We make benchtop production machines and sell them through dealers to electronics plants.
Their customers still solder through-hole parts by hand and ask for a benchtop soldering robot.

1. Volume: 200 a year. Dealers must be able to change wear parts and boards with hand tools.
2. Working travel: 300 mm front to back, 320 mm left to right, 100 mm vertically. Top speed 900 mm/s level and 400 mm/s vertically.
3. Load: 15 kg of work and jig; 7 kg on the tool mounting, soldering head included.
4. It returns to a joint within 0.02 mm.
5. Pins are up to 1 mm thick and 2 mm high. Neighbouring parts up to 12 mm high stand 3 mm from the pin's axis and must stay free of flux and solder balls.
6. Solder: flux-cored wire of 0.8 to 1.2 mm, from either of two reels as the program asks, at up to 50 mm/s, in portions set in 0.1 mm steps. Reels are 58 mm across and 46 mm wide, with an 8.3 mm bore. Temperature settable to 550 °C.
7. It cleans its own hot end between boards.
8. Place on the bench: 900 mm wide, 750 mm deep and 900 mm high, with all that moves and the cables behind, but without the hand control and its cable. Mass 50 kg at most, for two people to lift.
9. Services: 100 to 240 V by a C14 inlet, 350 W on average; air at 0.5 MPa by 6 mm tube; a 25-pin D-sub to the line.
10. Safety: an emergency stop on the machine and on the hand control, and an input for a guard switch. Motion ends within 0.5 s. The head must not drop when power fails.
11. A holder for our acceptance board, 90 × 130 × 1.6 mm, with parts 9 mm high beneath and a 3.3 mm locating hole.

We have milling, turning, sheet-metal, welding and assembly shops, and regular suppliers of castings, mouldings, extrusions, printed parts, gears, springs, heat treatment, coatings and circuit boards.

# The design

**What the numbers ask for**

The level axes set the motor. The front-to-back axis moves 15 kg of work and jig, and about 2 kg of its own. The left-to-right axis moves about 16.8 kg with a full tool load and two full reels. The vertical axis lifts about 8.8 kg, or 86 N. These masses are estimates, to be weighed.

**1. The work moves one way, the head the other two**

A fixed table needs a bridge that travels over it. That bridge adds a beam and two legs to the 16.8 kg, and it must be driven on both sides. So the table runs front to back (X), and a fixed bridge carries the head left to right (Y) and up and down (Z). At its front end the table lies clear of the head for loading. In plan, the sleeve reaches every point of the 174 × 176 mm table.

**2. A bridge on two legs, wider than the base**

A single column would leave the front open on one side. But a beam held at one end sags FL³/3EI under a load at its tip, against FL³/48EI for a load in the middle of one held at both: 16 times as much. I use two legs.

The span follows from the stroke: 320 travel + 109 carriage + 2 × (10 buffer + 3 overrun) = 455 mm. The base is 400 wide, so the left column stands outside it, on a foot of its own. The wiring of the Y and Z axes climbs inside the column.

Beam, legs and rear cross member are 6063-T6 extrusions. Their screw ports and cable ways come with the section. Dowels at each joint set the bridge square.

**3. One motor type for three axes**

- X and Y: a 16-tooth, 3 mm belt pulley moves 48 mm a turn, so 900 mm/s is 1,125 rpm. Taking 63 W at the shaft and 0.9 efficiency, that gives 63 N, and 94 N when starting. X then gains speed at 63/17 = 3.7 m/s² and needs 0.9²/(2 × 3.7) = 109 mm to reach full speed, which fits twice into 300.
- Z: a ball screw of 20 mm lead turns at 1,200 rpm for 400 mm/s and gives 0.9 × 63/0.4 = 141 N. That leaves 55 N over the weight. A 10 mm lead would need 2,400 rpm.

A belt on Z would drop the head if it broke. The 20 mm screw can also run back, so a spring-applied 1 N m brake sits on the screw itself. It holds 2π × 1/0.020 = 314 N, even with the motor's belt off. The motor stands beside the screw. In line, its 56 mm and a coupling would stand on top of the screw, and lift 0.8 kg higher where tipping is already tight.

**4. Guiding a tall, narrow slide**

X has one 15 mm rail with two blocks, Y two miniature 15 mm rails 60 mm apart. Z has one 12 mm rail with two blocks 46 mm apart, and nothing else guides it. A close bush round the 25 mm quill would fight the rail. The ring there has a 28 mm bore, 1.5 mm clear all round. It leads the quill in at assembly and then shields the opening.

At the Y motor's peak force, which the limit on Y's acceleration is to keep out of use, the slide with its full tool would push 8.8 × 94/16.8 = 49 N, taken at the tool plate's underside, 191 mm below the blocks' middle. The Z drive's 226 N acts 32 mm to the side. The lower block, which is loaded most, sees (49 × 191 + 226 × 32)/46 + 49/2 = 385 N sideways, and 226 × 38/46 = 187 N off the rail. Blocks of this size bear about 3.9 kN, to be confirmed by the supplier.

**5. Solder inside a sleeve, not beside an iron**

An iron and a wire nozzle need room on two sides of the pin, and flux spatters in the open. Here a cut piece of wire drops into a heated ceramic sleeve that stands over the pin. The sleeve is 4 mm outside, so 1 mm is left to a part 3 mm from the axis. Its bore is 1.6 mm for a 1 mm pin. The retainer above it is wider, but starts 15 mm up.

- **Cutting.** A hardened 0.5 mm knife slides between a sprung nozzle and a die. Wire of 1.2 mm needs about 1.13 mm² × 30 N/mm² = 34 N. The 16 mm air cylinder gives 88 N after its return spring.
- **Heat.** Only the heater's nose is hot. Its neck has a 0.25 mm wall, 7.6 mm² of steel, and passes about 16 W/m K × 7.6 mm² × 485 K/30 mm = 2 W. A full wall of 68 mm² would pass nine times that into the small rail behind it.
- **Touch.** The heater floats 3 mm on that rail. A sensor trips after 1 mm, so an uneven board isn't crushed.
- **Cleaning.** The sleeve comes down over a fixed 1.4 mm drill, in a cup with an air jet and a liner that lifts out.

**6. Two wires, measured where they run**

The feeders ride on the Y carriage. On the slide, their motors, encoders and two full reels alone would add 1.4 kg to the lift. On the frame, the tubes would have to follow 320 mm of travel. Each reel has a felt washer and a spring of its own: with drag on one only, the other would run on and let its wire go slack.

A 20 mm knurled roller gives 0.13/0.010 = 13 N. A separate 16 mm roller turns a 600-pulse encoder, 50.3/600 = 0.084 mm a pulse, so slip at the driven roller is seen. Both wires meet above the nozzle in ways of 30 mm radius. One is fed at a time.

**7. Power and stopping**

A 24 V, 14.6 A supply gives 29 A for 5 s. Three axes at full power with the heater take about 19.6 A. A stop cuts the heater's supply and lets the Z brake grip at once. X and Y ramp down, X in 17 × 0.9/63 = 0.24 s, and a relay cuts their supply after 0.5 s.

**Making it, at 200 a year**

- Extrusions (bridge, cross member, X bed, X cover): sawn, then milled or drilled. On the beam and the X bed, rail seats and drive holes are cut in one set-up.
- Plates and blocks: milled, mostly from 6061-T6, with few set-ups. One dowel of most pairs stands in a slot, which takes up the scatter of their distance.
- Covers and cases: laser-cut and bent sheet, with clinched nuts where it is too thin to tap.
- Cheeks and pendant shells: sintered PA12, since a mould isn't worth its lead time at this volume.
- Quill, rollers, housings and axles: turned. Knife, die and nozzle: hardened O1, ground.
- Bought: motors, rails, ball screw, brake, belts, sensors, heater, sleeve, cylinder, valves, supply and connectors.

**Putting it together, and service**

1. Floor, cross member, front tube, legs and feet; then supply, relay and boards.
2. X bed with its drive; saddle, cover and table; front and rear panels.
3. Beam, built up on the bench and lowered onto its dowels.
4. Z unit. The slider is set parallel to its rail before the quill goes in. Then the head.
5. Feeders, controller and air unit, cables, covers, cleaner and jig.

Sleeve, liner and reel change from outside. So does the cleaning drill: with ring and liner out, it is drawn upward once the set screw in the cup's front is loosened. For the die, the wire junction, the nozzle block and the knife come off first; its set screw is reached above the head cover, and a magnet lifts it out. The X belt's tension screw is reached through the rear panel, but the two screws that clamp its idler lie under the X cover. The arched cables unplug.

**Check against the brief**

1. Volume: met; no piece needs a mould. Service: met for the wear parts, to be tested for the boards. Pressed in, the die and the cleaning drill couldn't be changed with hand tools, so both are sliding fits, each held by a set screw. The X bed must come off before the boards beneath it.
2. Travel met: 300, 320 and 100 mm, with 3 mm of overrun at each end. Speeds met by calculation.
3. 15 kg and 7 kg: met on drive force. The X blocks' rating for a load at the table's edge is to be confirmed.
4. 0.02 mm: to be tested. With each of the motor's 500 steps split into 16, one part is 48/8,000 = 0.006 mm, but the axes run without encoders.
5. Access beside the pin: met, 1 mm clear, less 0.2 mm for the board's play in its nest. Over the pin: met for round pins, with 0.3 mm all round less the same play; missed for 1 mm square ones, whose corners have only (1.6 − 1.41)/2 = 0.09 mm. These need a sleeve with a wider bore; whether they occur is to be asked of the buyer. Clean neighbours: to be tested.
6. Wire of 0.8 to 1.2 mm: met, as the narrowest bore is 1.4 mm. Wire speed: met, at 48 rpm. Step: met, 62.8/3,200 = 0.02 mm with the feed motor's 200 steps split into 16. Reel size and 550 °C: met. Portion accuracy: to be tested. Two reels: met, each with its own drag parts.
7. Cleaning: to be tested.
8. Place: met as drawn, about 810 × 675 × 809 mm with the carriage at both ends. The mains lead, line cable and air tube aren't drawn; they have about 170 mm behind the rear panel. Mass: about 40 kg, to be weighed.
9. Connections and voltage: met. 350 W: met by calculation. Left free, the mean load may reach 13.7 A × 24 V = 329 W, and at the usual 88 % efficiency the supply would then draw 374 W. So the motion program adds pauses that hold the mean load to 280 W, which may slow the cycle. Pauses are enough, since with the axes at rest and the heater at full power the load is 10.9 A × 24 V = 262 W. The draw then keeps to 350 W down to an efficiency of 280/350 = 80 %; it must be measured at the inlet at 100 V, where the supply loses more.
10. Stops, guard input and brake: met by calculation, X and Y in 0.24 s and Z in about 8.8 × 0.4/(314 − 86) = 0.02 s once its brake grips; timing to be tested. Ramping X and Y down when power fails: missed, for want of a power reserve.
11. Holder: met. The nest is 90.3 × 130.3 × 1.6 mm with a 3 mm pin, and parts 9 mm high end 38 mm above the jig's base.

The Y drive's peak would tip with 94 N × 0.62 m = 58 N m against an estimated 63. So the motion program must limit Y's acceleration to 63/16.8 = 3.75 m/s², which tips with 63 N × 0.62 m = 39 N m; a tilt test must confirm the 63 N m.

One point I don't accept:

- The buffers take homing speed only, but a power cut can send X or Y into them at 0.9 m/s, with up to 17 × 0.9²/2 = 6.9 J. A power reserve on the 24 V side must let both axes ramp down and the Z brake grip, as at a stop; its capacity and its room in the base are still to be worked out.

Still open: the single Z rail lets the tool plate give about 0.09 mm at the Y motor's peak force, so the head must settle to within 0.02 mm before it solders. The pause this takes is to be measured; if it is too long, Z needs a second rail.

The model that follows doesn't have the power reserve or the Y limit yet. No machine leaves us before the Y limit and the power reserve are in and tested. The lower power draw must be in and measured before deliveries to dealers start.

design.py (build123d, millimetres) builds the pieces and their assembly, and ends with product, the parts list, where each made piece names the folder of its shop programs. Part 1 of 5:

FILE: design.py
"""Benchtop Cartesian soldering robot: table (X), carriage (Y), slide (Z), two wire feeders and a sleeve head."""
import math
from functools import cache

from build123d import *


def pm(half, about=0):
    return (about - half, about + half)


def grid(us, vs):
    return [(u, v) for u in us for v in vs]


def ring(centre, radius, count, start=0):
    turns = [math.radians(start + 360 * k / count) for k in range(count)]
    return [(centre[0] + radius * math.cos(t), centre[1] + radius * math.sin(t)) for t in turns]


def around(centres, offsets):
    return [(u + du, v + dv) for u, v in centres for du, dv in offsets]


def on(face, level, points):
    """Places on a face that looks along +X, -Y and so on, with their z out of it; points give the other two coordinates."""
    k = "XYZ".index(face[1])
    normal = tuple(int(face[0] + "1") * (i == k) for i in range(3))
    return [Plane((*p[:k], level, *p[k:]), x_dir=(0, 1, 0) if k == 0 else (1, 0, 0), z_dir=normal).location for p in points]


# ---------------------------------------------------------------- standards
PITCH = {3: 0.5, 4: 0.7, 5: 0.8, 6: 1, 8: 1.25, 12: 1.5}
CLEAR = {3: 3.4, 4: 4.5, 5: 5.5, 6: 6.6, 8: 9}  # ISO 273 medium
SPOTFACE = {3: 6, 4: 8, 5: 10, 6: 11, 8: 14}
BUSH_HOLES = (5.5, 9, 24)  # for cable bushes
CLINCH = {3: (4.2, 6.3, 1.5), 4: (5.4, 7.9, 2)}  # self-clinching nuts: hole, body, height
DOWEL_GRIP = 0.02  # a pressed dowel's hole is reamed this much under size
DOWEL_SLOT = (2, 0.04)  # the second dowel of a pair stands in a slot, this much longer and wider than itself
EDGE_BREAK = 0.2  # on the cut edges of sheets and profiles that are too large to tumble
MIDDLE = [(0, 0)]

# ---------------------------------------------------------------- axes
X_TRAVEL, Y_TRAVEL, Z_TRAVEL, Y_FROM_HOME = 300, 320, 100, 70
TABLE_X, TABLE_Y, QUILL_X, QUILL_Y = -30, 153, -117.5, 362
CUT_STROKE, FLOAT = 5, 3
RUN_OUT, FLAG_D = 3, 3  # each axis can run this far past its travel; a flag's edge cuts its sensor's beam at the travel's end

# ---------------------------------------------------------------- base
BASE_HALF, BASE_DEPTH, BASE_TOP, FOOT_HIGH = 200, 535, 114, 12
PLATE, SHEET, THIN = 2, 1.5, 1.2
FLOOR, UNDER_DECK = FOOT_HIGH + PLATE, BASE_TOP - SHEET
CREASE, SLOPE_ANGLE, SLOPE_RUN, SEAM_Y, PANEL_HALF = 84, 30, 52, 65, 192
TUBE_Y, TUBE_HALF, TUBE_WIDE, TUBE_HIGH, TUBE_WALL, TUBE_EDGE = 98, 193, 40, 60, 5, 0.5
LEG_Y, LEG_HALF, LEG_WALL, LEG_TOP, POST_WIDE, COLUMN_WIDE = 490, 45, 5, 476, 25, 40
SPAN = (-255, BASE_HALF)  # between column and post
MEMBER_HALF, MEMBER_WALL = 43, 4
REAR_Y = LEG_Y + MEMBER_HALF
GROOVE_Y, PORT_Y, COLUMN_HOLE = 22, 37, (0, 46)
LEG_BOLTS, LEG_DOWELS = grid(pm(GROOVE_Y), (25, 96)), grid(pm(25), [70])
LEGS_X, LEG_TOP_DOWELS = (SPAN[0] - COLUMN_WIDE / 2, SPAN[1] + POST_WIDE / 2), grid([5], pm(PORT_Y))  # from the leg's inner face
FEET_X, PLATE_SCREWS_X = pm(184), pm(110)
FEET, COLUMN_FOOT = grid(FEET_X, [TUBE_Y]) + [(FEET_X[1], LEG_Y)], (LEGS_X[0], LEG_Y - PORT_Y)  # the fourth foot stands under the column
DECK_SIDE = grid((80, 255, 430), [25])
DECK_TOP = {-1: grid((-170, -125), [LEG_Y]), 1: grid((70, 170), [LEG_Y])}
PANEL_SCREWS, CHEEK_SCREWS = grid((-150, 0, 150), [12]), grid([-7], (31, 53))
PANEL_STAYS_X, PANEL_STAY_SCREWS, STAY_GRIP = pm(160), grid([0], pm(10, TUBE_Y)), 30
STOP_AT, KEYS_AT, START_AT = (-160, 28), (112, 28), (161, 28)  # on the slope
PENDANT_PORT, LAN_PORT, USB_PORT = (132, 57), (96, 36), (140, 28)
COMMAND_PORT, FAN_AT, INLET_AT, LINK_AT, GUARD_PORT = (-140, 54), (65, 42.5), (145, 50), (-145, 36), (-119, 35)
# Panel sockets: screw pitch, cut-out wide and high, depth behind the panel. DA-15 and DB-25 to IEC 60807-3.
SOCKETS = {"DA-15": (33.3, 28.8, 11.4, 10), "DB-25": (47.04, 42.5, 11.4, 10), "RJ45": (27, 16, 14, 22), "USB": (24, 14, 7, 18)}
D_SHELLS, PLUG_SHELL = {"DA-15": (24.7, 7.9), "DB-25": (38.4, 7.9)}, (26.2, 9.3)  # outsides of the sockets' shells and of the DA-15 plug's
INLET_CUT, INLET_HOLES, FAN_PITCH = (47.5, 27.5), grid([0], pm(20)), 32  # IEC 60320 C14; 40 mm fan
REAR_SCREWS = grid(pm(190), (25, 100)) + [(TABLE_X, 40)]
REAR_WINDOWS = grid((COMMAND_PORT[0], FAN_AT[0]), FAN_AT[1:])
SUPPLY_AT, SUPPLY_HOLES = (122, 300), grid(pm(25), pm(75))
RELAY_AT, RELAY_HOLES = (-150, 190), grid([0], pm(42))
FUSES_AT, FUSE_HOLES, FUSES_SIZE = (-105, 165), grid([0], pm(26)), (26, 44, 28)
EARTH_AT, BONDS_AT, DECK_BONDS, FRONT_BOND, REAR_BOND = (150, 428), grid((100, 125), [428]), {-1: (-150, 425), 1: (180, 415)}, (58, 40), (93, 50)
BOARD_THICK, BOARD_LIFT = 1.6, 8
CONTROL_SIZE, CONTROL_HOLES, CONTROL_AT = (120, 80), grid(pm(56), pm(36)), (-125, 390)
DRIVER_SIZE, DRIVER_HOLES, DRIVERS_AT = (55, 104), grid(pm(23.5), pm(48)), grid((-100, -35, 30), [263])
INTERFACE_SIZE, INTERFACE_HOLES, INTERFACE_AT = (70, 80), grid(pm(31), pm(36)), (-20, 390)
CONTROL_PLUGS = dict(zip(("supply", "remote", "pendant", "link", "panel", "interface", "keys", "local", "bus", "outputs"), grid(range(-42, 43, 21), pm(34))),
                     ports=(54, -12), memory=(54, 6), jog=(-54, 16))
DRIVER_PLUGS = {"motor": (0, -46), "supply": (-13, 46), "bus": (13, 46)}
INTERFACE_PLUGS = {"logic": (0, -35), "inputs": (-14, 35), "outputs": (14, 35)}
PENDANT_PLUGS = {"cable": (0, -39), "keys": (0, 16), "screen": (-10, 39), "stop": (10, 39)}

# ---------------------------------------------------------------- belt drives, alike on X and Y
MOTOR_HOLES, MOTOR_PILOT, MOTOR_FLANGE, MOUNT_WALL = grid(pm(25), pm(25)), 36, 6, 6
BELT_PITCH, BELT_WIDE, BELT_LAND, BELT_BACK, TEETH, Z_TEETH = 3, 12, 0.38, 0.89, 16, 20  # 3 mm GT: 240 N of working pull, against 150 N at stall
PITCH_R = TEETH * BELT_PITCH / (2 * math.pi)
PULLEY_LIFT, HUB_LONG, RIM_LONG = 3, 5, 15
IDLER_LIFT, CLIP_GROOVE, TOOTH_WIDE, TOOTH_DEEP = PULLEY_LIFT + HUB_LONG, (3.2, 0.65), 1.9, 1.15
JAW_LONG, JAW_WIDE, JAW_HIGH, JAW_TOP, BELT_SQUEEZE = 38, 10, 14.2, 23.5, 0.15
JAW_HOLES, JAW_CLAMP, JAW_GAP = grid(pm(13), [5.5]), grid(pm(9), [-8]), BELT_LAND + BELT_BACK - BELT_SQUEEZE
CLAMP_LONG, CLAMP_WALL, CLAMP_LEG = 30, 2.5, (-6.3, -2.8)  # from the toothed jaw's face
JAW_SCREWS = [(x, BELT_LAND - PITCH_R + off) for x, off in JAW_HOLES]
# The idler's slide lies behind the wall, from the idler's axis with x away from the motor.
SLIDE_X, SLIDE_WIDE, SLIDE_THICK, SLIDE_SCREWS, TAKE_UP, JACK_AT = (-14, 6), 38, 17, grid([-9], pm(14)), 3, (0, -12.5)
AXLE_D, AXLE_SPIGOT, AXLE_GRIP = 8, (6, 8), 0.03
SENSOR_HOLES, SENSOR_BASE, BUFFER_LONG = grid(pm(8), [0]), 2.5, 10
# Rails: wide, high, hole pitch, screw, counterbore depth. Blocks: top, underside, wide, long, steel long, holes along, across, deep.
RAILS = {"15": (15, 15, 60, 4, 5.3), "m15": (15, 10, 40, 3, 4.5), "m12": (12, 8, 25, 3, 4.5), "m9": (9, 6.5, 20, 3, 3.5)}
BLOCKS = {"15": (28, 4.3, 34, 61.4, 39.4, 26, 26, 5), "m15": (16, 4, 32, 58.8, 43.4, 25, 25, 4),
          "m12": (13, 3, 27, 34.7, 21.7, 15, 20, 3.5), "m9": (10, 2, 20, 28.9, 18.9, 10, 15, 3)}
RAIL_LONG = {"15": 430, "m15": 400, "m12": 190, "m9": 40}


def rail_holes(size, middle=0):
    pitch = RAILS[size][2]
    count = int((RAIL_LONG[size] - 12) // pitch) + 1
    return [middle + pitch * (k - (count - 1) / 2) for k in range(count)]


# ---------------------------------------------------------------- X axis
BED_Z, BED_Y, BED_HALF, BED_SEAT = FLOOR + TUBE_HIGH, (67, REAR_Y), 68, 8
X_MIDDLE, RAIL_SEAT = TABLE_Y + X_TRAVEL / 2, (-RAILS["15"][0] / 2, 13)
X_MOTOR, X_CENTRES, X_BLOCKS, X_JAW_Y, X_FLAG = (32, 150), 369, pm(31), 31, (-35, -40)
X_IDLER, X_SENSOR = (X_MOTOR[0], X_MOTOR[1] + X_CENTRES), (X_FLAG[0], TABLE_Y + X_FLAG[1] - FLAG_D / 2)
X_JACK = (TABLE_X + X_IDLER[0], BED_Z + JACK_AT[1])
BED_SCREWS, BED_DOWELS, BED_PLAY, X_LEAD_HOLE = grid(pm(53), (TUBE_Y, 458, 492)), grid(pm(44), [475]), 1.5, (X_FLAG[0], 135)
SADDLE_HALF, SADDLE_THICK, SADDLE_HIGH, WING_LIFT = 55, 10, 20, 5
SADDLE_SCREWS = around(grid([0], X_BLOCKS), grid(pm(13), pm(13)))
X_JAW_SCREWS = [(X_MOTOR[0] - y, X_JAW_Y + x) for x, y in JAW_SCREWS]
SPACER_HIGH = BED_SEAT + BLOCKS["15"][0] - JAW_TOP
TABLE_SIZE, TABLE_THICK, TABLE_SCREWS, TABLE_DOWELS = (174, 176), 8, grid(pm(80), pm(45)), grid(pm(80), [0])
TABLE_GRID, JIG_SCREWS, JIG_DOWELS = grid((-60, -20, 20, 60), (-60, -20, 20, 60)), grid(pm(60), pm(60)), grid([0], pm(70))
JIG_BASE, JIG_X, JIG_POSTS, JIG_POST_HIGH, JIG_SIZE, JIG_THICK, WORK_SIZE = 3, -14, grid(pm(58), pm(73)), 41, (138, 180), 8, (90, 130)
JIG_POST_THREAD, JIG_PIN, NEST_LEAD = (3, 9), (-30, 61), 0.6
WORK_PINS = grid([-30 + 12 * k for k in range(6)], (-40, 0, 40))
X_COVER_HALF, X_COVER_Z, X_COVER_FRONT, STAY_THICK = 73, (121, 127.5), 70, 12
X_COVER_HIGH, X_COVER_SKIN, X_COVER_EDGE = X_COVER_Z[1] - X_COVER_Z[0], 2.5, 16
STAYS_Y = pm(X_TRAVEL / 2 + RUN_OUT + SADDLE_HALF + BUFFER_LONG + STAY_THICK / 2, X_MIDDLE)
STAY_HIGH, STAY_SCREWS, X_COVER_SCREWS, X_BUFFER_Z = X_COVER_Z[0] - BED_Z - MOUNT_WALL, pm(49), pm(64), 35

# ---------------------------------------------------------------- Y axis, from the rail seats at the beam's mid-height
BEAM_Y, BEAM_HALF, BEAM_FRONT, BEAM_REAR, BEAM_WALL = 472, 52, -27, 63, 5
BEAM_Z, Y_MIDDLE = LEG_TOP + BEAM_HALF, sum(SPAN) / 2
STRIP_Z, SLOT_WIDE, STRIP_THICK, STRIP_LAP, STRIP_SCREWS = (-29, 35), 10, 2, 9, grid([4.5], pm(14, 3))
BEAM_PORTS, BEAM_DOWELS, CAP_SCREWS = grid((12, 40), pm(43)), grid([4.2], pm(46)), grid([LEG_Y - BEAM_Y], pm(20))
END_DOWELS, END_SEAT = around([(0, LEG_Y - BEAM_Y)], LEG_TOP_DOWELS), 6  # the leg's dowels under an end block, and the depth of its seats
Y_RAILS, Y_MOTOR, Y_CENTRES, Y_FLAG, Y_BUFFER = pm(30), (-222, 0), 402, (-50, 26), (-19, -20)
Y_SENSOR, Y_LEAD_HOLE = (QUILL_X - Y_FROM_HOME + Y_FLAG[0] - FLAG_D / 2, Y_FLAG[1]), (-250, 32.7)
Y_JACK, Y_JACK_SEAT = (BEAM_WALL - JACK_AT[1], 0), 9.5
TIE_MOUNT_AT = (16, 457.5)
BEAM_ENTRIES, CABLE_WAY, BOLT_SUNK = [(-110, -15), (-70, 2)], 28, 48
BEAM_SOCKETS, BEAM_COVER_SCREWS = grid((1, 32, 112), [26]), grid((Y_MIDDLE - 210, Y_MIDDLE, Y_MIDDLE + 210), pm(45))
CARRIAGE_HALF, CARRIAGE_Y, CARRIAGE_SUNK, RIB_Y, RIBS_Z = (SPAN[1] - SPAN[0] - Y_TRAVEL) / 2 - RUN_OUT - BUFFER_LONG, (-22.5, -16), 2, -29, (-34, 40)
CARRIAGE_SCREWS = around(grid([0], Y_RAILS), grid(pm(12.5), pm(12.5)))
Y_JAW_SCREWS = [(x, -y) for x, y in JAW_SCREWS]  # on the belt's upper run
RIB_SCREWS, RIB_DOWELS = grid(pm(50), RIBS_Z), grid(pm(28), RIBS_Z[1:])

# ---------------------------------------------------------------- Z axis, from the quill's axis at the cover's lower edge
UNIT_Z, UNIT_HALF, UNIT_FRONT, UNIT_REAR, UNIT_HIGH, SKIRT = 508, 62, -47, 81, 284, 20
INNER_HALF, BACK_Y, Z_PLATE, LOWER_Z, UPPER_Z = UNIT_HALF - THIN, 71, 8, 1, 242
Z_RAIL_MIDDLE, SLIDER_Z, Z_BLOCKS, ARM_HALF, SLIDER_Y, SLIDER_ENDS = 105, 155, pm(23), 12, (49, 58), (-36, 39)
SCREW_AT, Z_MOTOR, LEAD, Z_FLAG_X, Z_BUFFER = (-32, 38), (27.5, 13), 20, -42, (0, 52)
Z_CENTRES, Z_BELT_ANGLE = math.dist(SCREW_AT, Z_MOTOR), math.degrees(math.atan2(Z_MOTOR[1] - SCREW_AT[1], Z_MOTOR[0] - SCREW_AT[0]))
Z_TAKE_UP, BEARING_NIP, BRAKE_D, BRAKE_HUB = 3.5, 0.3, 56, 10
HOUSING_HIGH, HOUSING_SEAT, BRAKE_HIGH, Z_PULLEY_Z = 15, 12, 29, 250.5
HOUSING_SCREWS, BRAKE_SCREWS, NUT_SCREWS = ring((0, 0), 17, 3, 60), ring((0, 0), 24, 3), ring((0, 0), 16, 4, 45)
SLIDER_SCREWS = around(grid([0], Z_BLOCKS), grid(pm(10), pm(7.5)))
Z_PLATE_SCREWS, Z_PLATE_DOWELS = (grid(pm(x), (LOWER_Z + Z_PLATE / 2, UPPER_Z + Z_PLATE / 2)) for x in (50, 38))
Z_COVER_LOW, Z_COVER_HIGH = (-5, 27), (52,)
Z_COVER_SCREWS = grid(Z_COVER_LOW, [LOWER_Z + Z_PLATE / 2]) + grid(Z_COVER_HIGH, [UPPER_Z + Z_PLATE / 2])
Z_SOCKET, Z_SENSOR, CLIP_AT = (Z_MOTOR[0], UPPER_Z - 30), (Z_FLAG_X, SLIDER_Z + FLAG_D / 2), (52, 232)
QUILL_D, QUILL_PLAY, SPIGOT_D, SPIGOT_LONG, QUILL_THREAD, QUILL_DOWEL = 25, 0.04, 12, 10, (6, 15), [(0, 9.3)]
GUIDE_SEAT, GUIDE_FLANGE, GUIDE_Z, GUIDE_HOLES, PILLAR_LONG = 32, 48, (-7, 13), ring((0, 0), 20, 3, 30), 35
GUIDE_D, GUIDE_BORE = GUIDE_SEAT - 0.2, QUILL_D + 3  # the rail alone guides the slide, and the quill runs clear of this bore

# ---------------------------------------------------------------- feeders: x to the rear, y up along the wire, z out of the plate
FEEDER_X, FEEDER_Z, FEEDER_LEAN, FEEDER_HIGH, FEEDER_THICK = {-1: -164.5, 1: 112.5}, 104, 15, 108, 8
YOKE_Z, YOKE_THICK, YOKE_SCREWS, YOKE_ENDS_Z = (78, 175), 4, grid(pm(25), (95, 165)), (95, 160)
YOKE_HOLES, SENSOR_LEAD = {side: (x - side * 25, 135) for side, x in FEEDER_X.items()}, (56, 102)
WIRE_X, WIRE_Z, WIRE_BORE = 32, 12, 1.4  # takes wire of 0.8 to 1.2
FEED_D, MEASURE_D, PINCH_D, STATIONS = 20, 16, 12, (36, 78)
ROLLER_TOP, GROOVE_WIDE, GROOVE_DEEP = 15.5, 1.4, 0.5
NIP_X = WIRE_X + GROOVE_DEEP
FEED_AT, MEASURE_AT = (NIP_X + FEED_D / 2, STATIONS[0]), (NIP_X + MEASURE_D / 2, STATIONS[1])
LEVER_ARM, LEVER_HALF, LEVER_THICK, SPRING_SEAT = 14, 5, 7.9, 2
PINCH_Z = LEVER_THICK + 0.05
CAM_Y, PINCHES = sum(STATIONS) / 2, grid([NIP_X - PINCH_D / 2], STATIONS)
PIVOTS, LEVER_TIPS = ([(x, y + side * reach) for side, (x, y) in zip((-1, 1), PINCHES)] for reach in (LEVER_ARM, -LEVER_ARM))  # both levers point at the cam
CAM_AT, CAM_D, CAM_FLAT, CAM_SHAFT, CAM_ENDS, KNOB_Z = (38, CAM_Y), 20, 6, 5.95, (-6, 36), 28
BRIDGE_X, BRIDGE_WIDE, BRIDGE_Z, BRIDGE_MOUTH, BRIDGE_SCREWS = (-10, 25), 18, (8.2, 18), 5.5, grid([20], pm(5))  # from the cam's axis
BAR_AT, BAR_SIZE, BAR_SCREWS = (7.5, CAM_Y), 8, grid([0], pm(15))
PINCH_SPRING = (BAR_AT[0] + BAR_SIZE / 2 - SPRING_SEAT, PIVOTS[0][0] - LEVER_HALF + SPRING_SEAT)
FEED_MOTOR_TURN = 25
FEED_MOTOR_HOLES, ENCODER_HOLES, GUIDE_SCREWS = grid(pm(15.5), pm(15.5)), grid(pm(9), [0]), grid(pm(9), [0])
FEED_SCREWS = ring(FEED_AT, math.hypot(*FEED_MOTOR_HOLES[0]), 4, FEED_MOTOR_TURN + 45) + around([MEASURE_AT], ENCODER_HOLES)
OUTLET_AT, OUTLET_HIGH, SHORTAGE_AT = (WIRE_X, 5), 18, (WIRE_X, 103)
OUTLET_Y, SPOUT_Y, WIRE_MOUTH = (-5, 10), (3.5, 30.5), 2.7
HOOD_SCREWS, ROLLER_SCREW_Z = grid((26, 54, 82), [-FEEDER_THICK / 2]), 4.5
JOG_AT, FEEDER_LAMP_AT, FEEDER_LAMP_CUT = {-1: [(40, -33)], 1: [(40, -40)]}, {-1: [(66, -68)], 1: [(55, -28)]}, (5, 5)
GUARD_Y, GUARD_LIFT, GUARD_POSTS = CAM_Y, 25, grid([72], pm(30))
ARM_THICK, ARM_KNEE, ARM_LEAN, REEL_LONG, REEL_D, COLLAR = 4, 48, 15, 46, 58, 3
FELT, SHIM, DRAG_SPRING = 2, 0.5, 4.5
REEL_NECK, RELIEF, SPINDLE_THREAD = COLLAR + REEL_LONG + FELT + SHIM + DRAG_SPRING, 1.6, (4, 8)

# ---------------------------------------------------------------- head, from the sleeve's axis on the die's face
HEAD_Z, HEAD_X, HEAD_Y, HEAD_LOW, TOOL_Z, TIP_Z = 400, (-20, 40), (20, 26), -66, (72, 96), -125
QUILL_LONG = UNIT_Z + SLIDER_Z - ARM_HALF - HEAD_Z - TOOL_Z[1]
TOOL_SCREWS, TOOL_DOWELS = grid(pm(14), (78, 90)), grid(pm(5), [84])
CUTTER_SCREWS, CUTTER_DOWELS, JUNCTION_SCREWS = grid((0, 22), [-9]), grid((-8, 30), [-9]), grid(pm(9), [24])
NOZZLE_SCREWS, NOZZLE_DOWELS, NOZZLE_SEAT = [(9, 9.5), (-9, -9.5)], [(-9, 9.5), (9, -9.5)], 7
CUTTER_LOW, DIE_D, DIE_HIGH, BLADE_THICK, BLADE_WIDE, NOZZLE_STEP, NOZZLE_TOP = -16, 8, 6, 0.5, 12, 9, 18
BLADE_X, BLADE_ANGLE, BLADE_SLOT, DIE_PLAY, PUSHER_WELL = (1.2, 29), 15, (3.2, 9), 0.02, 1.6
ROD_Z, PUSHER_X, CYLINDER_X, CYLINDER_LONG, CYLINDER_HOLES = 5, 23, 36, 25, [(-9, 9), (9, -9)]
# Each branch of the fork comes down straight from its port and runs into the nozzle's axis on an arc
FORK_Z, FORK_ANGLE, FORK_R, FORK_LONG, FORK_BORE, FORK_WAY = NOZZLE_TOP + 4, 30, 30, 10, 2.4, 2.5
FORK_END = (FORK_R * (1 - math.cos(math.radians(FORK_ANGLE))), FORK_Z + FORK_R * math.sin(math.radians(FORK_ANGLE)))
FORK_HALF, FORK_FRONT, FORK_SCREWS = 14, -6, grid(pm(9), [28])
NOZZLE_END, NOZZLE_STEM, NOZZLE_MOUTH, NOZZLE_EXIT = FORK_Z - 0.3, 3.6, 3.3, 1.5
PIPE_D, PIPE_BORE, PIPE_LONG, PIPE_WAY, PURGE_Z, PURGE_HOLE = 3, 1.6, 84, 3.6, -11, 1
FLOAT_RAIL_Z, FLOAT_GROOVE, HOLDER_Z, HOLDER_HALF, HOLDER_Y, HEATER_TOP, HEATER_END = -40, 0.5, -41, 12, (-7, 10), -32, -107
RAIL_ROOM = 0.4  # between the float's rail and the right flank of its groove
HEATER_NECK, NECK_WALL = (-61, -91), 0.25
HOLDER_SCREWS, TOUCH_AT, TOUCH_FLAG = grid(pm(7.5), pm(5)), (26, -38), (26, 0.5)  # the flag cuts the beam after 1 mm of float
FLOAT_STOPS = grid([-14], (HOLDER_Z - HOLDER_HALF - 2, HOLDER_Z + HOLDER_HALF + FLOAT + 2))
PUSHER_LONG, DIE_MOUTH, NOZZLE_D, CYLINDER_WALL, RETAINER_BORE = 9.5, 2, 4.97, 6, 4.1
# Coil springs: outside diameter, wire and fitted length
SPRINGS = {"pinch": (5, 0.6, PINCH_SPRING[1] - PINCH_SPRING[0]), "nozzle": (4.7, 0.45, NOZZLE_TOP - NOZZLE_STEP), "float": (5, 0.35, CUTTER_LOW - HOLDER_Z - HOLDER_HALF),
           "reel": (10, 0.6, DRAG_SPRING)}
HEAD_SOCKET, HEAD_LEADS, HEAD_COVER_SCREWS = (29, 34), (24, -58), grid([sum(HEAD_Y) / 2], (-17, -46))
HEATER_PLUG, HEATER_PLUG_HOLES = (22, 7), grid(pm(13), [0])

# ---------------------------------------------------------------- controller, air unit, cleaner and pendant
CASE_WIDE, CASE_DEEP, CASE_Y, CASE_GAP = 95, 190, 345, 12
CONTROLLER_Z, CONTROLLER_HIGH, AIR_Z, AIR_HIGH = 268, 269, 177, 88
CASE_X = SPAN[0] - COLUMN_WIDE - CASE_GAP
HANGERS_Y, HANGER_Z, HANGER_WIDE = pm(35, LEG_Y), (AIR_Z, LEG_TOP), 16
CONTROLLER_MOUNTS, AIR_MOUNTS, HANGER_SCREWS_Z, HANGER_SUNK = (15, 198), (15, 73), (220, 440), 5.5
MOUNTS_Z = [CONTROLLER_Z + z for z in CONTROLLER_MOUNTS] + [AIR_Z + z for z in AIR_MOUNTS]
MOUNTS_Y = [y - CASE_Y for y in HANGERS_Y]
LID_SCREWS, LID_REAR_SCREWS = grid([-10], (25, 165)), grid([-85], (20, 135))
HEAT_AT, DIGITS_AT, LAMP_AT, ROCKERS_AT = (-65, 236), grid([-22], (252, 236, 220)), (-74, 195), [(-74, 68), (-74, 32), (-26, 32)]
HEAT_CUT, DIGIT_CUT, ROCKER_CUT, GAUGE_CUT, LAMP_CUT = (45, 45), (20, 10), (13, 19.2), (34, 12), (6, 6)  # 45 x 45: IEC 61554
GAUGE_AT, REGULATOR_AT = (-62, 70), (-25, 68)
CASE_CONTROL_AT, CASE_DRIVERS_AT, CASE_FUSES_AT, SSR_AT, SSR_HOLES = (105, 152), grid((72, 146), [58]), (80, 228), (140, 232), grid(pm(23.8), [0])
CASE_SOCKETS, CASE_ENTRY, AIR_ENTRY, AIR_INLET = grid([-55], (60, 185, 215)), (-55, 25), (-60, 30), (-72, 56)
VALVE_AT, VALVE_HOLES, GROMMET_HOLE, SOCKET_HOLE = (143, 44), grid([0], pm(30)), 16, 12.3
CLEANER_X, SHELF_Z, CUP_HIGH, CUP_BORE, CUP_PORT_Z, RING_HIGH = -170, 56, 48, 40, 40, 12
CUP_FLOOR, CUP_JET, CUP_VENTS, LINER_HIGH, LINER_WALL, RING_THROAT = 8, 1, grid(pm(9), [37]), 22, 1.2, 11
STAND_THICK, STAND_SCREWS, CUP_SCREWS = 3, grid(pm(14), (-86, -50)), [(-22, -14), (22, 14)]
PENDANT_SPLIT, PENDANT_HIGH, PENDANT_WALL = 16, 35, 2.5
PENDANT_SCREWS = grid(pm(28), [20]) + grid(pm(48), [232])
PENDANT_BOARD_SIZE, PENDANT_BOARD_HOLES, PENDANT_BOARD_Z = (60, 90), grid(pm(26), pm(41)), 11.5
KEYPAD_AT, KEYPAD_SIZE, SCREEN_AT, SCREEN_SIZE, PENDANT_STOP = (0, 82), (68, 120), (0, 184), (84, 50), (26, 229)

# ---------------------------------------------------------------- where the units lie
WORLD = Location()
SLOPE = Pos(0, 0, CREASE) * Rot(SLOPE_ANGLE, 0, 0)
REAR = Pos(0, LEG_Y, 0)
BED = Pos(TABLE_X, 0, BED_Z)
X_DRIVE = BED * Pos(*X_MOTOR, 0) * Rot(0, 0, 90)
SADDLE = BED * Pos(0, TABLE_Y, BED_SEAT + BLOCKS["15"][0])
TABLE = SADDLE * Pos(0, 0, SADDLE_HIGH)
JIG = TABLE * Pos(0, 0, TABLE_THICK)
NEST = JIG * Pos(JIG_X, 0, JIG_BASE + JIG_POST_HIGH)
BEAM = Pos(0, BEAM_Y, BEAM_Z)
Y_DRIVE = BEAM * on("-Y", BEAM_WALL, [Y_MOTOR])[0]
CARRIAGE = BEAM * Pos(QUILL_X, 0, 0)
UNIT = Pos(QUILL_X, QUILL_Y, UNIT_Z)
Z_DRIVE = UNIT * Pos(*Z_MOTOR, UPPER_Z)
SPINDLE = UNIT * Pos(*SCREW_AT, 0)
SLIDER = UNIT * Pos(0, 0, SLIDER_Z)
HEAD = Pos(QUILL_X, QUILL_Y, HEAD_Z)
HOLDER = HEAD * Pos(0, 0, HOLDER_Z)
FORK_PORTS = [Pos(side * FORK_END[0], 0, FORK_END[1]) * Rot(0, side * FORK_ANGLE, 0) * Pos(0, 0, FORK_LONG) for side in (-1, 1)]
LEANING = on("+X", 0, [(UNIT_FRONT, FEEDER_Z)])[0] * Rot(0, 0, -FEEDER_LEAN)
ARM_END = Pos(0, ARM_KNEE, 0) * Rot(-ARM_LEAN, 0, 0) * Pos(0, 19, ARM_THICK)
CONTROLLER, AIR_UNIT = Pos(CASE_X, CASE_Y, CONTROLLER_Z), Pos(CASE_X, CASE_Y, AIR_Z)
CLEANER = Pos(CLEANER_X, QUILL_Y, BASE_TOP)
PENDANT = Pos(-362, 8, 0) * Rot(0, 0, 6)

# ================================================================ features
UP, DOWN = (Align.CENTER, Align.CENTER, Align.MIN), (Align.CENTER, Align.CENTER, Align.MAX)
CUT = Mode.SUBTRACT


def at_x(x):
    return Plane.YZ.offset(x)


def at_y(y):
    """Sketch plane (x, z); it extrudes toward the front."""
    return Plane.XZ.offset(-y)


def at_z(z):
    return Plane.XY.offset(z)


def outline(plane, corners):
    """A polygon; a third number on a corner is its radius."""
    with BuildSketch(plane) as sketch:
        Polygon(*[c[:2] for c in corners], align=None)
        for u, v, *radius in corners:
            if radius:
                fillet(sketch.vertices().sort_by_distance((u, v, 0))[0], radius[0])
    return sketch.sketch


def both_sides(half):
    """The corners of an outline that is symmetric about its second axis."""
    return half + [(-u, *rest) for u, *rest in half[::-1]]


def bent(plane, path, thick, radius):
    """Section of a bent sheet: path is one face, the metal lies to its left, radius is inside."""
    points = [Vector(p) for p in path]
    lefts = [Vector(0, 0, 1).cross(b - a).normalized() for a, b in zip(points, points[1:])]
    first, last = points[0] + lefts[0] * thick, points[-1] + lefts[-1] * thick
    near, far = [path[0]], [(first.X, first.Y)]
    for point, before, after in zip(points[1:], lefts, lefts[1:]):
        other, turns_left = point + (before + after) * (thick / (1 + before.dot(after))), before.cross(after).Z > 0
        near.append((point.X, point.Y, radius + thick * turns_left))
        far.append((other.X, other.Y, radius + thick * (not turns_left)))
    return outline(plane, near + [path[-1], (last.X, last.Y)] + far[::-1])


def turned(*corners):
    """Half section of a round piece, as (diameter, z)."""
    return outline(Plane.XZ, [(d / 2, *rest) for d, *rest in corners])


def block(xs, ys, zs, mode=Mode.ADD):
    with Locations((sum(xs) / 2, sum(ys) / 2, sum(zs) / 2)):
        Box(abs(xs[1] - xs[0]), abs(ys[1] - ys[0]), abs(zs[1] - zs[0]), mode=mode)


def boss(places, d, high):
    with Locations(*places):
        Cylinder(d / 2, high, align=UP)


def drill(places, d, deep):
    with Locations(*places):
        Cylinder(d / 2, deep, align=DOWN, mode=CUT)


def tap(places, size, deep, blind=False):
    """A thread at its major diameter; a blind one has three pitches of core hole under it."""
    drill(places, size, deep)
    if blind:
        drill(places, size - PITCH[size], deep + 3 * PITCH[size])


def clear(places, size, deep, sunk=0):
    """A clearance hole, with a counterbore for a cap screw if sunk."""
    drill(places, CLEAR[size], deep)
    if sunk:
        drill(places, SPOTFACE[size], sunk)


def countersink(places, d):
    with Locations(*places):
        Cone(0, d / 2, d / 2, align=DOWN, mode=CUT)


def funnel_deep(mouth, bore):
    """How deep a 60 degree lead-in goes."""
    return (mouth - bore) / 2 / math.tan(math.radians(30))


def seat(places, d, deep):
    """An H7 bore with its lead-in."""
    drill(places, d, deep)
    with Locations(*places):
        Cone(d / 2, d / 2 + 0.3, 0.3, align=DOWN, mode=CUT)


def press_seat(places, d, deep):
    seat(places, d - DOWEL_GRIP, deep)


def slot_size(d):
    return [d + more for more in DOWEL_SLOT]


def dowel_seats(places, d, deep):
    """For a pair of dowels: an H7 bore, and a slot that points at it and takes up the scatter of their distance."""
    first, second = places
    seat([first], d, deep)
    mouth = Plane(second.position, x_dir=first.position - second.position, z_dir=Plane(second).z_dir)
    long, wide = slot_size(d)
    with BuildSketch(mouth) as slot:
        SlotOverall(long, wide)
    extrude(slot.sketch, -deep, mode=CUT)
    with BuildSketch(mouth.reverse()) as lead_in:
        SlotOverall(long + 0.6, wide + 0.6)
    extrude(lead_in.sketch, 1, taper=45, mode=CUT)


def clinch_hole(places, size, deep):
    drill(places, CLINCH[size][0], deep)


def window(places, size, radius, deep, mode=CUT):
    with BuildSketch(*[Plane(p) for p in places]) as sketch:
        RectangleRounded(*size, radius) if radius else Rectangle(*size)
    for face in sketch.sketch.faces():
        extrude(face, -deep, mode=mode)


def pad(size, radius, zs, centre=(0, 0)):
    window(on("+Z", zs[1], [centre]), size, radius, zs[1] - zs[0], Mode.ADD)


def hexagon(flats, zs, mode=Mode.ADD):
    extrude(outline(at_z(zs[0]), ring((0, 0), flats / math.sqrt(3), 6)), zs[1] - zs[0], mode=mode)


def handed(part, side, about=Plane.YZ):
    with BuildPart() as piece:
        add(part if side > 0 else part.mirror(about))
    return piece.part


def brushed(sheet):
    """A sheet piece with the edges of its outline, vents and windows broken on both sides; each side runs on from its largest face through the bends."""
    owners, rim = {}, []
    for face in sheet.faces():
        for edge in face.edges():
            owners.setdefault(edge, []).append(face)
    sides = list(sheet.faces().sort_by(SortBy.AREA)[-2:])
    for face in sides:
        for edge in face.wires().filter_by(lambda wire: wire.length > math.pi * CLINCH[4][0] + 0.1).edges():  # clinch holes stay sharp
            beyond = next(other for other in owners[edge] if other != face)
            if beyond.normal_at(edge @ 0.5).dot(face.normal_at(edge @ 0.5)) < 0.99:
                rim.append(edge)
            elif beyond not in sides:
                sides.append(beyond)
    return chamfer(rim, EDGE_BREAK)


# ================================================================ base
BOARD_POSTS = around([CONTROL_AT], CONTROL_HOLES) + around(DRIVERS_AT, DRIVER_HOLES) + around([INTERFACE_AT], INTERFACE_HOLES)
CHEEK_HOLES = [(side * (PANEL_HALF + x), y) for side in (-1, 1) for x, y in CHEEK_SCREWS]


def make_bottom_plate():
    half = BASE_HALF - SHEET
    with BuildPart() as plate:
        extrude(bent(at_y(442), [(-half, 32), (-half, FOOT_HIGH), (half, FOOT_HIGH), (half, 32)], PLATE, 2), 374)
        block(pm(PANEL_HALF), (1, REAR_Y), (FOOT_HIGH, FLOOR))
        left, front = SPAN[0] - COLUMN_WIDE, COLUMN_FOOT[1] - 17
        extrude(outline(at_z(FOOT_HIGH), [(left, REAR_Y, 2), (left, front, 8), (SPAN[0], front, 8), (SPAN[0], LEG_Y - MEMBER_HALF, 2), (0, LEG_Y - MEMBER_HALF), (0, REAR_Y)]), PLATE)
        clear(on("+Z", FLOOR, FEET + grid(PLATE_SCREWS_X, (TUBE_Y, LEG_Y))), 5, PLATE)
        clear(on("+Z", FLOOR, [COLUMN_FOOT]), 6, PLATE)
        clear(on("+Z", FLOOR, PANEL_SCREWS + CHEEK_HOLES), 3, PLATE)
        clear(on("+Z", FLOOR, around([SUPPLY_AT], SUPPLY_HOLES)), 4, PLATE)
        clinch_hole(on("+Z", FLOOR, around([RELAY_AT], RELAY_HOLES)), 4, PLATE)
        clinch_hole(on("+Z", FLOOR, around([FUSES_AT], FUSE_HOLES)), 3, PLATE)
        drill(on("+Z", FLOOR, [EARTH_AT] + BONDS_AT), 4, PLATE)
        drill(on("+Z", FLOOR, BOARD_POSTS), 4.2, PLATE)
        window(on("+Z", FLOOR, grid(range(60, 170, 12), [155])), (5, 50), 2, PLATE)  # air inlet
        clinch_hole(on("+X", half, DECK_SIDE) + on("-X", -half, DECK_SIDE), 4, PLATE)
    return plate.part


def member_section():
    with BuildSketch() as section:
        add(outline(Plane.XY, both_sides([(MEMBER_HALF, FLOOR, 1), (MEMBER_HALF, UNDER_DECK, 1)])))
        inner, (near, far) = MEMBER_HALF - MEMBER_WALL, pm(7.5, GROOVE_Y)
        for wall, tip, web in ((FLOOR + 5, 32.5, BED_Z - 8), (UNDER_DECK - 5, 88.5, BED_Z + 0.5)):
            add(outline(Plane.XY, both_sides([(near, wall, 2), (near, tip, 7), (far, tip, 7), (far, wall, 2), (inner, wall, 2), (inner, web, 2)])), mode=CUT)
        with Locations(*LEG_BOLTS):
            Circle((8 - PITCH[8]) / 2, mode=CUT)
    return section.sketch


def make_cross_member():
    with BuildPart() as member:
        extrude(at_x(SPAN[0]) * member_section(), SPAN[1] - SPAN[0])
        block(pm(BED_HALF + BED_PLAY, TABLE_X), pm(MEMBER_HALF), (BED_Z, UNDER_DECK), CUT)  # seat of the X bed
        tap(on("+Z", BED_Z, [(TABLE_X + x, y - LEG_Y) for x, y in BED_SCREWS if y > TUBE_Y]), 5, 8)
        press_seat(on("+Z", BED_Z, around([(TABLE_X, -LEG_Y)], BED_DOWELS)), 5, 8)
        room = (SLIDE_WIDE + 3, SLIDE_X[1] - SLIDE_X[0] + 2 * TAKE_UP + 1)
        window(on("+Z", BED_Z, [(X_JACK[0], X_IDLER[1] + sum(SLIDE_X) / 2 - LEG_Y)]), room, 4.5, 10)  # for the idler's slide
        clear(on("+Y", MEMBER_HALF, [X_JACK]), 4, MEMBER_WALL)
        tap(on("+Z", UNDER_DECK, [(x, 0) for x, _ in DECK_TOP[-1] + DECK_TOP[1]]), 4, 5)
        tap(on("-Z", FLOOR, grid(FEET_X[1:] + PLATE_SCREWS_X, [0])), 5, 5)
        window(on("+Y", MEMBER_HALF, REAR_WINDOWS) + on("-Y", -MEMBER_HALF, REAR_WINDOWS), (70, 42), 5, MEMBER_WALL)
        window(on("+Y", MEMBER_HALF, [INLET_AT]) + on("-Y", -MEMBER_HALF, [INLET_AT]), (60, 28), 5, MEMBER_WALL)
        tap(on("+Y", MEMBER_HALF, REAR_SCREWS + around([INLET_AT], INLET_HOLES[:1])), 3, MEMBER_WALL)
        tap(on("+Y", MEMBER_HALF, around([INLET_AT], INLET_HOLES[1:])), 3, 6, blind=True)
        for face, x in zip(("-X", "+X"), SPAN):
            tap(on(face, x, LEG_BOLTS), 8, 18)
            press_seat(on(face, x, LEG_DOWELS), 5, 8)
    return member.part


def make_front_tube():
    with BuildPart() as tube:
        with BuildSketch(Plane.YZ):
            RectangleRounded(TUBE_WIDE, TUBE_HIGH, TUBE_EDGE)
            Rectangle(TUBE_WIDE - 2 * TUBE_WALL, TUBE_HIGH - 2 * TUBE_WALL, mode=CUT)
        extrude(amount=TUBE_HALF, both=True)
        tap(on("-Z", -TUBE_HIGH / 2, grid(FEET_X + PLATE_SCREWS_X, [0])), 5, TUBE_WALL)
        tap(on("+Z", TUBE_HIGH / 2, [(TABLE_X + x, 0) for x, y in BED_SCREWS if y == TUBE_Y]), 5, TUBE_WALL)
        tap(on("+Z", TUBE_HIGH / 2, around(grid(PANEL_STAYS_X, [-TUBE_Y]), PANEL_STAY_SCREWS)), 4, TUBE_WALL)
    return tube.part


def make_deck(side):
    edge, front = TABLE_X + side * 60, LEG_Y - LEG_HALF
    path = [(side * BASE_HALF, FOOT_HIGH), (side * BASE_HALF, BASE_TOP), (edge, BASE_TOP)][::side]
    with BuildPart() as deck:
        extrude(bent(at_y(front), path, SHEET, 4), front - SEAM_Y - 0.5)
        block((edge, side * PANEL_HALF), (SLOPE_RUN, BASE_DEPTH), (UNDER_DECK, BASE_TOP))
        block((TABLE_X + side * 0.25, edge), (SLOPE_RUN, X_COVER_FRONT + 2), (UNDER_DECK, BASE_TOP))
        clear(on("+X" if side > 0 else "-X", side * BASE_HALF, DECK_SIDE) + on("+Z", BASE_TOP, DECK_TOP[side]), 4, SHEET)
        drill(on("+Z", BASE_TOP, [DECK_BONDS[side]]), 4, SHEET)  # flush earth stud
        if side < 0:
            clinch_hole(on("+Z", BASE_TOP, around([(CLEANER_X, QUILL_Y)], STAND_SCREWS)), 3, SHEET)
    return deck.part


def make_left_deck():
    return make_deck(-1)


def make_right_deck():
    return make_deck(1)


def socket_screws(kind, centre):
    return grid(pm(SOCKETS[kind][0] / 2, centre[0]), centre[1:])


def socket_cutout(kind, face, level, centre):
    window(on(face, level, [centre]), SOCKETS[kind][1:3], 1, SHEET)
    if kind in D_SHELLS:  # the screw holes open into the cut-out
        window(on(face, level, [centre]), (SOCKETS[kind][0] + 3.3, 3.3), 1.5, SHEET)
    else:
        drill(on(face, level, socket_screws(kind, centre)), 3.2, SHEET)


def make_front_panel():
    run = (UNDER_DECK - CREASE) / math.tan(math.radians(SLOPE_ANGLE))
    with BuildPart() as panel:
        extrude(bent(Plane.YZ, [(SEAM_Y, UNDER_DECK), (run, UNDER_DECK), (0, CREASE), (0, FLOOR), (20, FLOOR)], SHEET, 1.5), PANEL_HALF - 0.2, both=True)
        drill([SLOPE * Pos(STOP_AT), SLOPE * Pos(START_AT)], 16.2, SHEET)  # IEC 60947-5-1, 16 mm
        window([SLOPE * Pos(KEYS_AT)], (32, 26), 2, SHEET)
        for kind, centre in (("DA-15", PENDANT_PORT), ("RJ45", LAN_PORT), ("USB", USB_PORT)):
            socket_cutout(kind, "-Y", 0, centre)
        clinch_hole(on("-Z", FLOOR, PANEL_SCREWS), 3, SHEET)
        drill(on("-Y", 0, [FRONT_BOND]), 4, SHEET)  # flush earth stud
    return panel.part


def make_panel_stay():
    """Stands on the front tube and takes a blow on the buttons from the panel's upper flange."""
    (front, rear), top = pm(TUBE_WIDE / 2, TUBE_Y), UNDER_DECK - 0.2
    with BuildPart() as stay:
        extrude(outline(Plane.YZ, [(front, BED_Z), (rear, BED_Z), (rear, top), (SLOPE_RUN, top), (SLOPE_RUN, top - 8)]), STAY_THICK / 2, both=True)
        block(pm(STAY_THICK / 2), (SLOPE_RUN, SEAM_Y + 0.5), (top - SHEET, top), CUT)
        clear(on("+Z", top, PANEL_STAY_SCREWS), 4, top - BED_Z, top - BED_Z - STAY_GRIP)
    return stay.part


@cache
def make_right_cheek():
    wide, wall = BASE_HALF - PANEL_HALF, 2.5
    with BuildPart() as cheek:
        extrude(outline(Plane.YZ, [(0, FLOOR), (SEAM_Y, FLOOR), (SEAM_Y, BASE_TOP), (SLOPE_RUN, BASE_TOP, 6), (0, CREASE, 6)]), wide)
        rim = cheek.faces().sort_by(Axis.X)[-1].edges()
        fillet([e for e in rim if e.center().Z > FLOOR + 1 and e.center().Y < SEAM_Y - 1], 4)
        inside = [(wall, FLOOR + wall), (SEAM_Y - wall, FLOOR + wall), (SEAM_Y - wall, BASE_TOP - wall), (SLOPE_RUN + 1, BASE_TOP - wall), (wall, CREASE - 2, 3)]
        extrude(outline(Plane.YZ, inside), wide - wall, mode=CUT)
        for x, y in CHEEK_SCREWS:  # screw bosses
            block((x - 4, wide - wall), pm(4, y), (FLOOR, FLOOR + 11))
        drill(on("-Z", FLOOR, CHEEK_SCREWS), 2.3, 11)
    return cheek.part


def make_left_cheek():
    return handed(make_right_cheek(), -1)

def make_rear_panel():
    with BuildPart() as panel:
        extrude(outline(at_y(SHEET), both_sides([(BASE_HALF - 2, FOOT_HIGH, 2), (BASE_HALF - 2, UNDER_DECK, 2)])), SHEET)
        clear(on("+Y", SHEET, REAR_SCREWS + around([FAN_AT], grid(pm(FAN_PITCH / 2), pm(FAN_PITCH / 2)))), 3, SHEET)
        drill(on("+Y", SHEET, ring(FAN_AT, 15, 12) + ring(FAN_AT, 7.5, 6) + [FAN_AT]), 5.5, SHEET)  # fan grille
        window(on("+Y", SHEET, [INLET_AT]), INLET_CUT, 1, SHEET)
        clear(on("+Y", SHEET, around([INLET_AT], INLET_HOLES)), 3, SHEET)
        drill(on("+Y", SHEET, [REAR_BOND]), 4, SHEET)
        socket_cutout("DB-25", "+Y", SHEET, COMMAND_PORT)
        drill(on("+Y", SHEET, [LINK_AT]), GROMMET_HOLE, SHEET)
        drill(on("+Y", SHEET, [GUARD_PORT]), SOCKET_HOLE, SHEET)
        drill(on("+Y", SHEET, [X_JACK]), 9, SHEET)  # the X belt is tensioned from outside
    return panel.part


# ================================================================ X axis
def bed_section():
    high = UNDER_DECK - BED_Z
    wall = [(BED_HALF, 0, 1), (BED_HALF, high, 1), (BED_HALF - 4, high, 1), (BED_HALF - 4, MOUNT_WALL, 3), (12, MOUNT_WALL, 1)]
    ridge = [(12, BED_SEAT + 0.5, 0.5), (-7, BED_SEAT + 0.5, 0.5), (-7, BED_SEAT + 3, 0.5), (-12, BED_SEAT + 3, 1)]
    return outline(Plane.XY, wall + ridge + both_sides(wall)[len(wall):])


def idler_slots(idler):
    """Slots in a drive's wall for the idler's axle and the two screws that clamp its slide."""
    window([idler], (AXLE_D + 0.4 + 2 * TAKE_UP, AXLE_D + 0.4), AXLE_D / 2, MOUNT_WALL)
    window([idler * Pos(at) for at in SLIDE_SCREWS], (4.7 + 2 * TAKE_UP, 4.7), 2.3, MOUNT_WALL)


def make_x_bed():
    with BuildPart() as bed:
        extrude(at_y(BED_Y[1]) * bed_section(), BED_Y[1] - BED_Y[0])
        block(RAIL_SEAT, BED_Y, (BED_SEAT, BED_SEAT + 4), CUT)  # rail seat and its shoulder
        tap(on("+Z", BED_SEAT, grid([0], rail_holes("15", X_MIDDLE)) + around([X_MOTOR], MOTOR_HOLES)), 4, BED_SEAT)
        drill(on("+Z", MOUNT_WALL, [X_MOTOR]), MOTOR_PILOT + 0.1, MOUNT_WALL)
        idler_slots(Pos(*X_IDLER, MOUNT_WALL) * Rot(0, 0, 90))
        clear(on("+Z", MOUNT_WALL, BED_SCREWS), 5, MOUNT_WALL)
        dowel_seats(on("+Z", MOUNT_WALL, BED_DOWELS), 5, MOUNT_WALL)
        drill(on("+Z", MOUNT_WALL, [X_LEAD_HOLE]), BUSH_HOLES[1], MOUNT_WALL)
        tap(on("+Z", MOUNT_WALL, grid(STAY_SCREWS, STAYS_Y)), 4, MOUNT_WALL)
        tap(on("+Z", MOUNT_WALL, around([X_SENSOR], SENSOR_HOLES)), 3, MOUNT_WALL)
    return bed.part


def make_cover_stay():
    ear = BASE_TOP + 0.5 - BED_Z - MOUNT_WALL
    with BuildPart() as stay:
        extrude(outline(Plane.XZ, both_sides([(43, 21, 3.5), (43, 0), (56, 0), (56, ear, 3.5), (70, ear), (70, STAY_HIGH)])), STAY_THICK / 2, both=True)
        clear(on("+Z", STAY_HIGH, grid(STAY_SCREWS, [0])), 4, STAY_HIGH, STAY_HIGH - STAY_GRIP)
        tap(on("+Z", STAY_HIGH, grid(X_COVER_SCREWS, [0])), 3, STAY_HIGH - ear)
        tap(on("+Y", STAY_THICK / 2, [(0, X_BUFFER_Z)]), 4, STAY_THICK)
    return stay.part


def cover_section():
    inner = X_COVER_HALF - X_COVER_EDGE
    return outline(Plane.XY, both_sides([(X_COVER_HALF, 0, 2), (X_COVER_HALF, -X_COVER_HIGH, 0.5), (inner, -X_COVER_HIGH, 0.5), (inner, -X_COVER_SKIN, 3)])[::-1])


def make_x_cover():
    """Held at its ends only; the thick edges carry a leaning hand."""
    with BuildPart() as cover:
        extrude(at_y(BASE_DEPTH) * cover_section(), BASE_DEPTH - X_COVER_FRONT)
        chamfer(cover.faces().filter_by(Axis.Y).edges(), EDGE_BREAK)
        clear(on("+Z", 0, grid(X_COVER_SCREWS, STAYS_Y)), 3, X_COVER_HIGH)
    return cover.part


def make_saddle():
    """Its wings pass under the X cover's edges and rise outside them."""
    half = [(56, 0), (56, WING_LIFT), (85, WING_LIFT), (85, SADDLE_HIGH), (75, SADDLE_HIGH), (75, SADDLE_THICK)]
    with BuildPart() as saddle:
        extrude(outline(Plane.XZ, both_sides(half)), SADDLE_HALF, both=True)
        clear(on("+Z", SADDLE_THICK, SADDLE_SCREWS), 4, SADDLE_THICK, 4.5)
        clear(on("+Z", SADDLE_THICK, X_JAW_SCREWS), 3, SADDLE_THICK, 3.5)
        tap(on("+Z", SADDLE_HIGH, TABLE_SCREWS), 4, 8, blind=True)
        press_seat(on("+Z", SADDLE_HIGH, TABLE_DOWELS), 4, 15)
        press_seat(on("+Z", SADDLE_THICK, [X_FLAG]), 3, SADDLE_THICK)
    return saddle.part


def make_jaw_spacer():
    with BuildPart() as spacer:
        block(pm(JAW_LONG / 2), pm(7.5, JAW_SCREWS[0][1]), (0, SPACER_HIGH))
        clear(on("+Z", SPACER_HIGH, JAW_SCREWS), 3, SPACER_HIGH)
    return spacer.part


def make_plain_jaw():
    with BuildPart() as jaw:
        block(pm(JAW_LONG / 2), (-SHEET, 0), (-JAW_HIGH, 0))
    return jaw.part


def make_belt_clamp():
    """Reaches round both jaws; its two screws press the plain jaw on the belt's ends, and these into the toothed jaw."""
    with BuildPart() as clamp:
        block(pm(CLAMP_LONG / 2), (CLAMP_LEG[0], JAW_WIDE + CLAMP_WALL), (-JAW_HIGH - CLAMP_WALL, -2))
        block(pm(CLAMP_LONG / 2), (CLAMP_LEG[1], JAW_WIDE), (-JAW_HIGH, 0), CUT)
        tap(on("-Y", CLAMP_LEG[0], JAW_CLAMP), 3, CLAMP_LEG[1] - CLAMP_LEG[0])
    return clamp.part


def make_toothed_jaw():
    with BuildPart() as jaw:
        block(pm(JAW_LONG / 2), (0, JAW_WIDE), (-JAW_HIGH, 0))
        with GridLocations(BELT_PITCH, 1, JAW_LONG // BELT_PITCH, 1):
            Box(TOOTH_WIDE, 2 * TOOTH_DEEP, JAW_HIGH, align=DOWN, mode=CUT)
        tap(on("+Z", 0, JAW_HOLES), 3, 7, blind=True)
    return jaw.part


def make_idler_slide():
    """A screw pulls it along the wall to tension the belt, and two more clamp it there."""
    with BuildPart() as slide:
        pad((SLIDE_X[1] - SLIDE_X[0], SLIDE_WIDE), 4, (-SLIDE_THICK, 0), (sum(SLIDE_X) / 2, 0))
        seat(on("+Z", 0, MIDDLE), AXLE_SPIGOT[0], AXLE_SPIGOT[1] + 1)
        tap(on("+Z", 0, SLIDE_SCREWS), 4, 11, blind=True)
        tap(on("+X", SLIDE_X[1], [JACK_AT]), 4, SLIDE_X[1] - SLIDE_X[0])
    return slide.part


def make_idler_axle():
    top, (root, wide), tight, end = IDLER_LIFT + RIM_LONG, CLIP_GROOVE, AXLE_SPIGOT[0] + AXLE_GRIP, -AXLE_SPIGOT[1]
    with BuildPart() as axle:
        revolve(turned((0, end), (tight - 1, end), (tight, end + 0.5), (tight, 0), (AXLE_D, 0), (AXLE_D, IDLER_LIFT - 0.5), (5.5, IDLER_LIFT - 0.5), (5.5, IDLER_LIFT), (4, IDLER_LIFT),
                       (4, top), (root, top), (root, top + wide), (4, top + wide), (4, top + 1.7), (3.4, top + 2), (0, top + 2)), Axis.Z)  # groove to DIN 6799
    return axle.part


def make_table():
    with BuildPart() as table:
        pad(TABLE_SIZE, 3, (0, TABLE_THICK))
        clear(on("+Z", TABLE_THICK, TABLE_SCREWS), 4, TABLE_THICK, 4.5)
        tap(on("+Z", TABLE_THICK, TABLE_GRID), 4, TABLE_THICK)
        dowel_seats(on("+Z", TABLE_THICK, TABLE_DOWELS), 4, TABLE_THICK)
        press_seat(on("+Z", TABLE_THICK, JIG_DOWELS), 4, TABLE_THICK)
    return table.part


def make_jig_base():
    posts = on("-Z", 0, around([(JIG_X, 0)], JIG_POSTS))
    with BuildPart() as base:
        pad(TABLE_SIZE, 3, (0, JIG_BASE))
        clear(on("+Z", JIG_BASE, JIG_SCREWS), 4, JIG_BASE)
        dowel_seats(on("-Z", 0, JIG_DOWELS), 4, JIG_BASE)
        clear(posts, 3, JIG_BASE)
        countersink(posts, 6.8)
    return base.part


def make_jig_post():
    with BuildPart() as post:
        Cylinder(3.5, JIG_POST_HIGH, align=UP)
        chamfer(post.edges().filter_by(GeomType.CIRCLE), 0.3)
        tap(on("+Z", JIG_POST_HIGH, MIDDLE) + on("-Z", 0, MIDDLE), *JIG_POST_THREAD, blind=True)
    return post.part


def make_jig_plate():
    wide, long = WORK_SIZE
    with BuildPart() as plate:
        pad(JIG_SIZE, 3, (0, JIG_THICK))
        window(on("+Z", JIG_THICK, MIDDLE), (wide + 0.3, long + 0.3), 3.5, BOARD_THICK)
        window(on("+Z", JIG_THICK, MIDDLE), (wide - 8, long - 16), 6, JIG_THICK)  # room for the board's parts
        window(on("+Z", JIG_THICK, MIDDLE), (wide + 30, 22), 8, JIG_THICK)  # finger notches
        chamfer(plate.faces().sort_by(Axis.Z)[-1].inner_wires()[0].edges(), NEST_LEAD)
        press_seat(on("-Z", 0, [JIG_PIN]), 3, JIG_THICK)  # its pin lets the board lie one way round only
        clear(on("+Z", JIG_THICK, JIG_POSTS), 3, JIG_THICK, 3.5)
    return plate.part


# ================================================================ column, post and beam
def leg_section(wide):
    with BuildSketch() as section:
        RectangleRounded(wide, 2 * LEG_HALF, 2)
        RectangleRounded(wide - 2 * LEG_WALL, 62, 2, mode=CUT)
        with Locations(*grid([wide / 2], pm(GROOVE_Y))):
            RectangleRounded(3, 4, 0.5, mode=CUT)
        fillet(section.vertices().group_by(Axis.X)[-1].filter_by_position(Axis.Y, *pm(PORT_Y)), 0.5)  # the grooves' lips
        with Locations(*grid([0], pm(PORT_Y))):
            Circle((6 - PITCH[6]) / 2, mode=CUT)
    return section.sketch
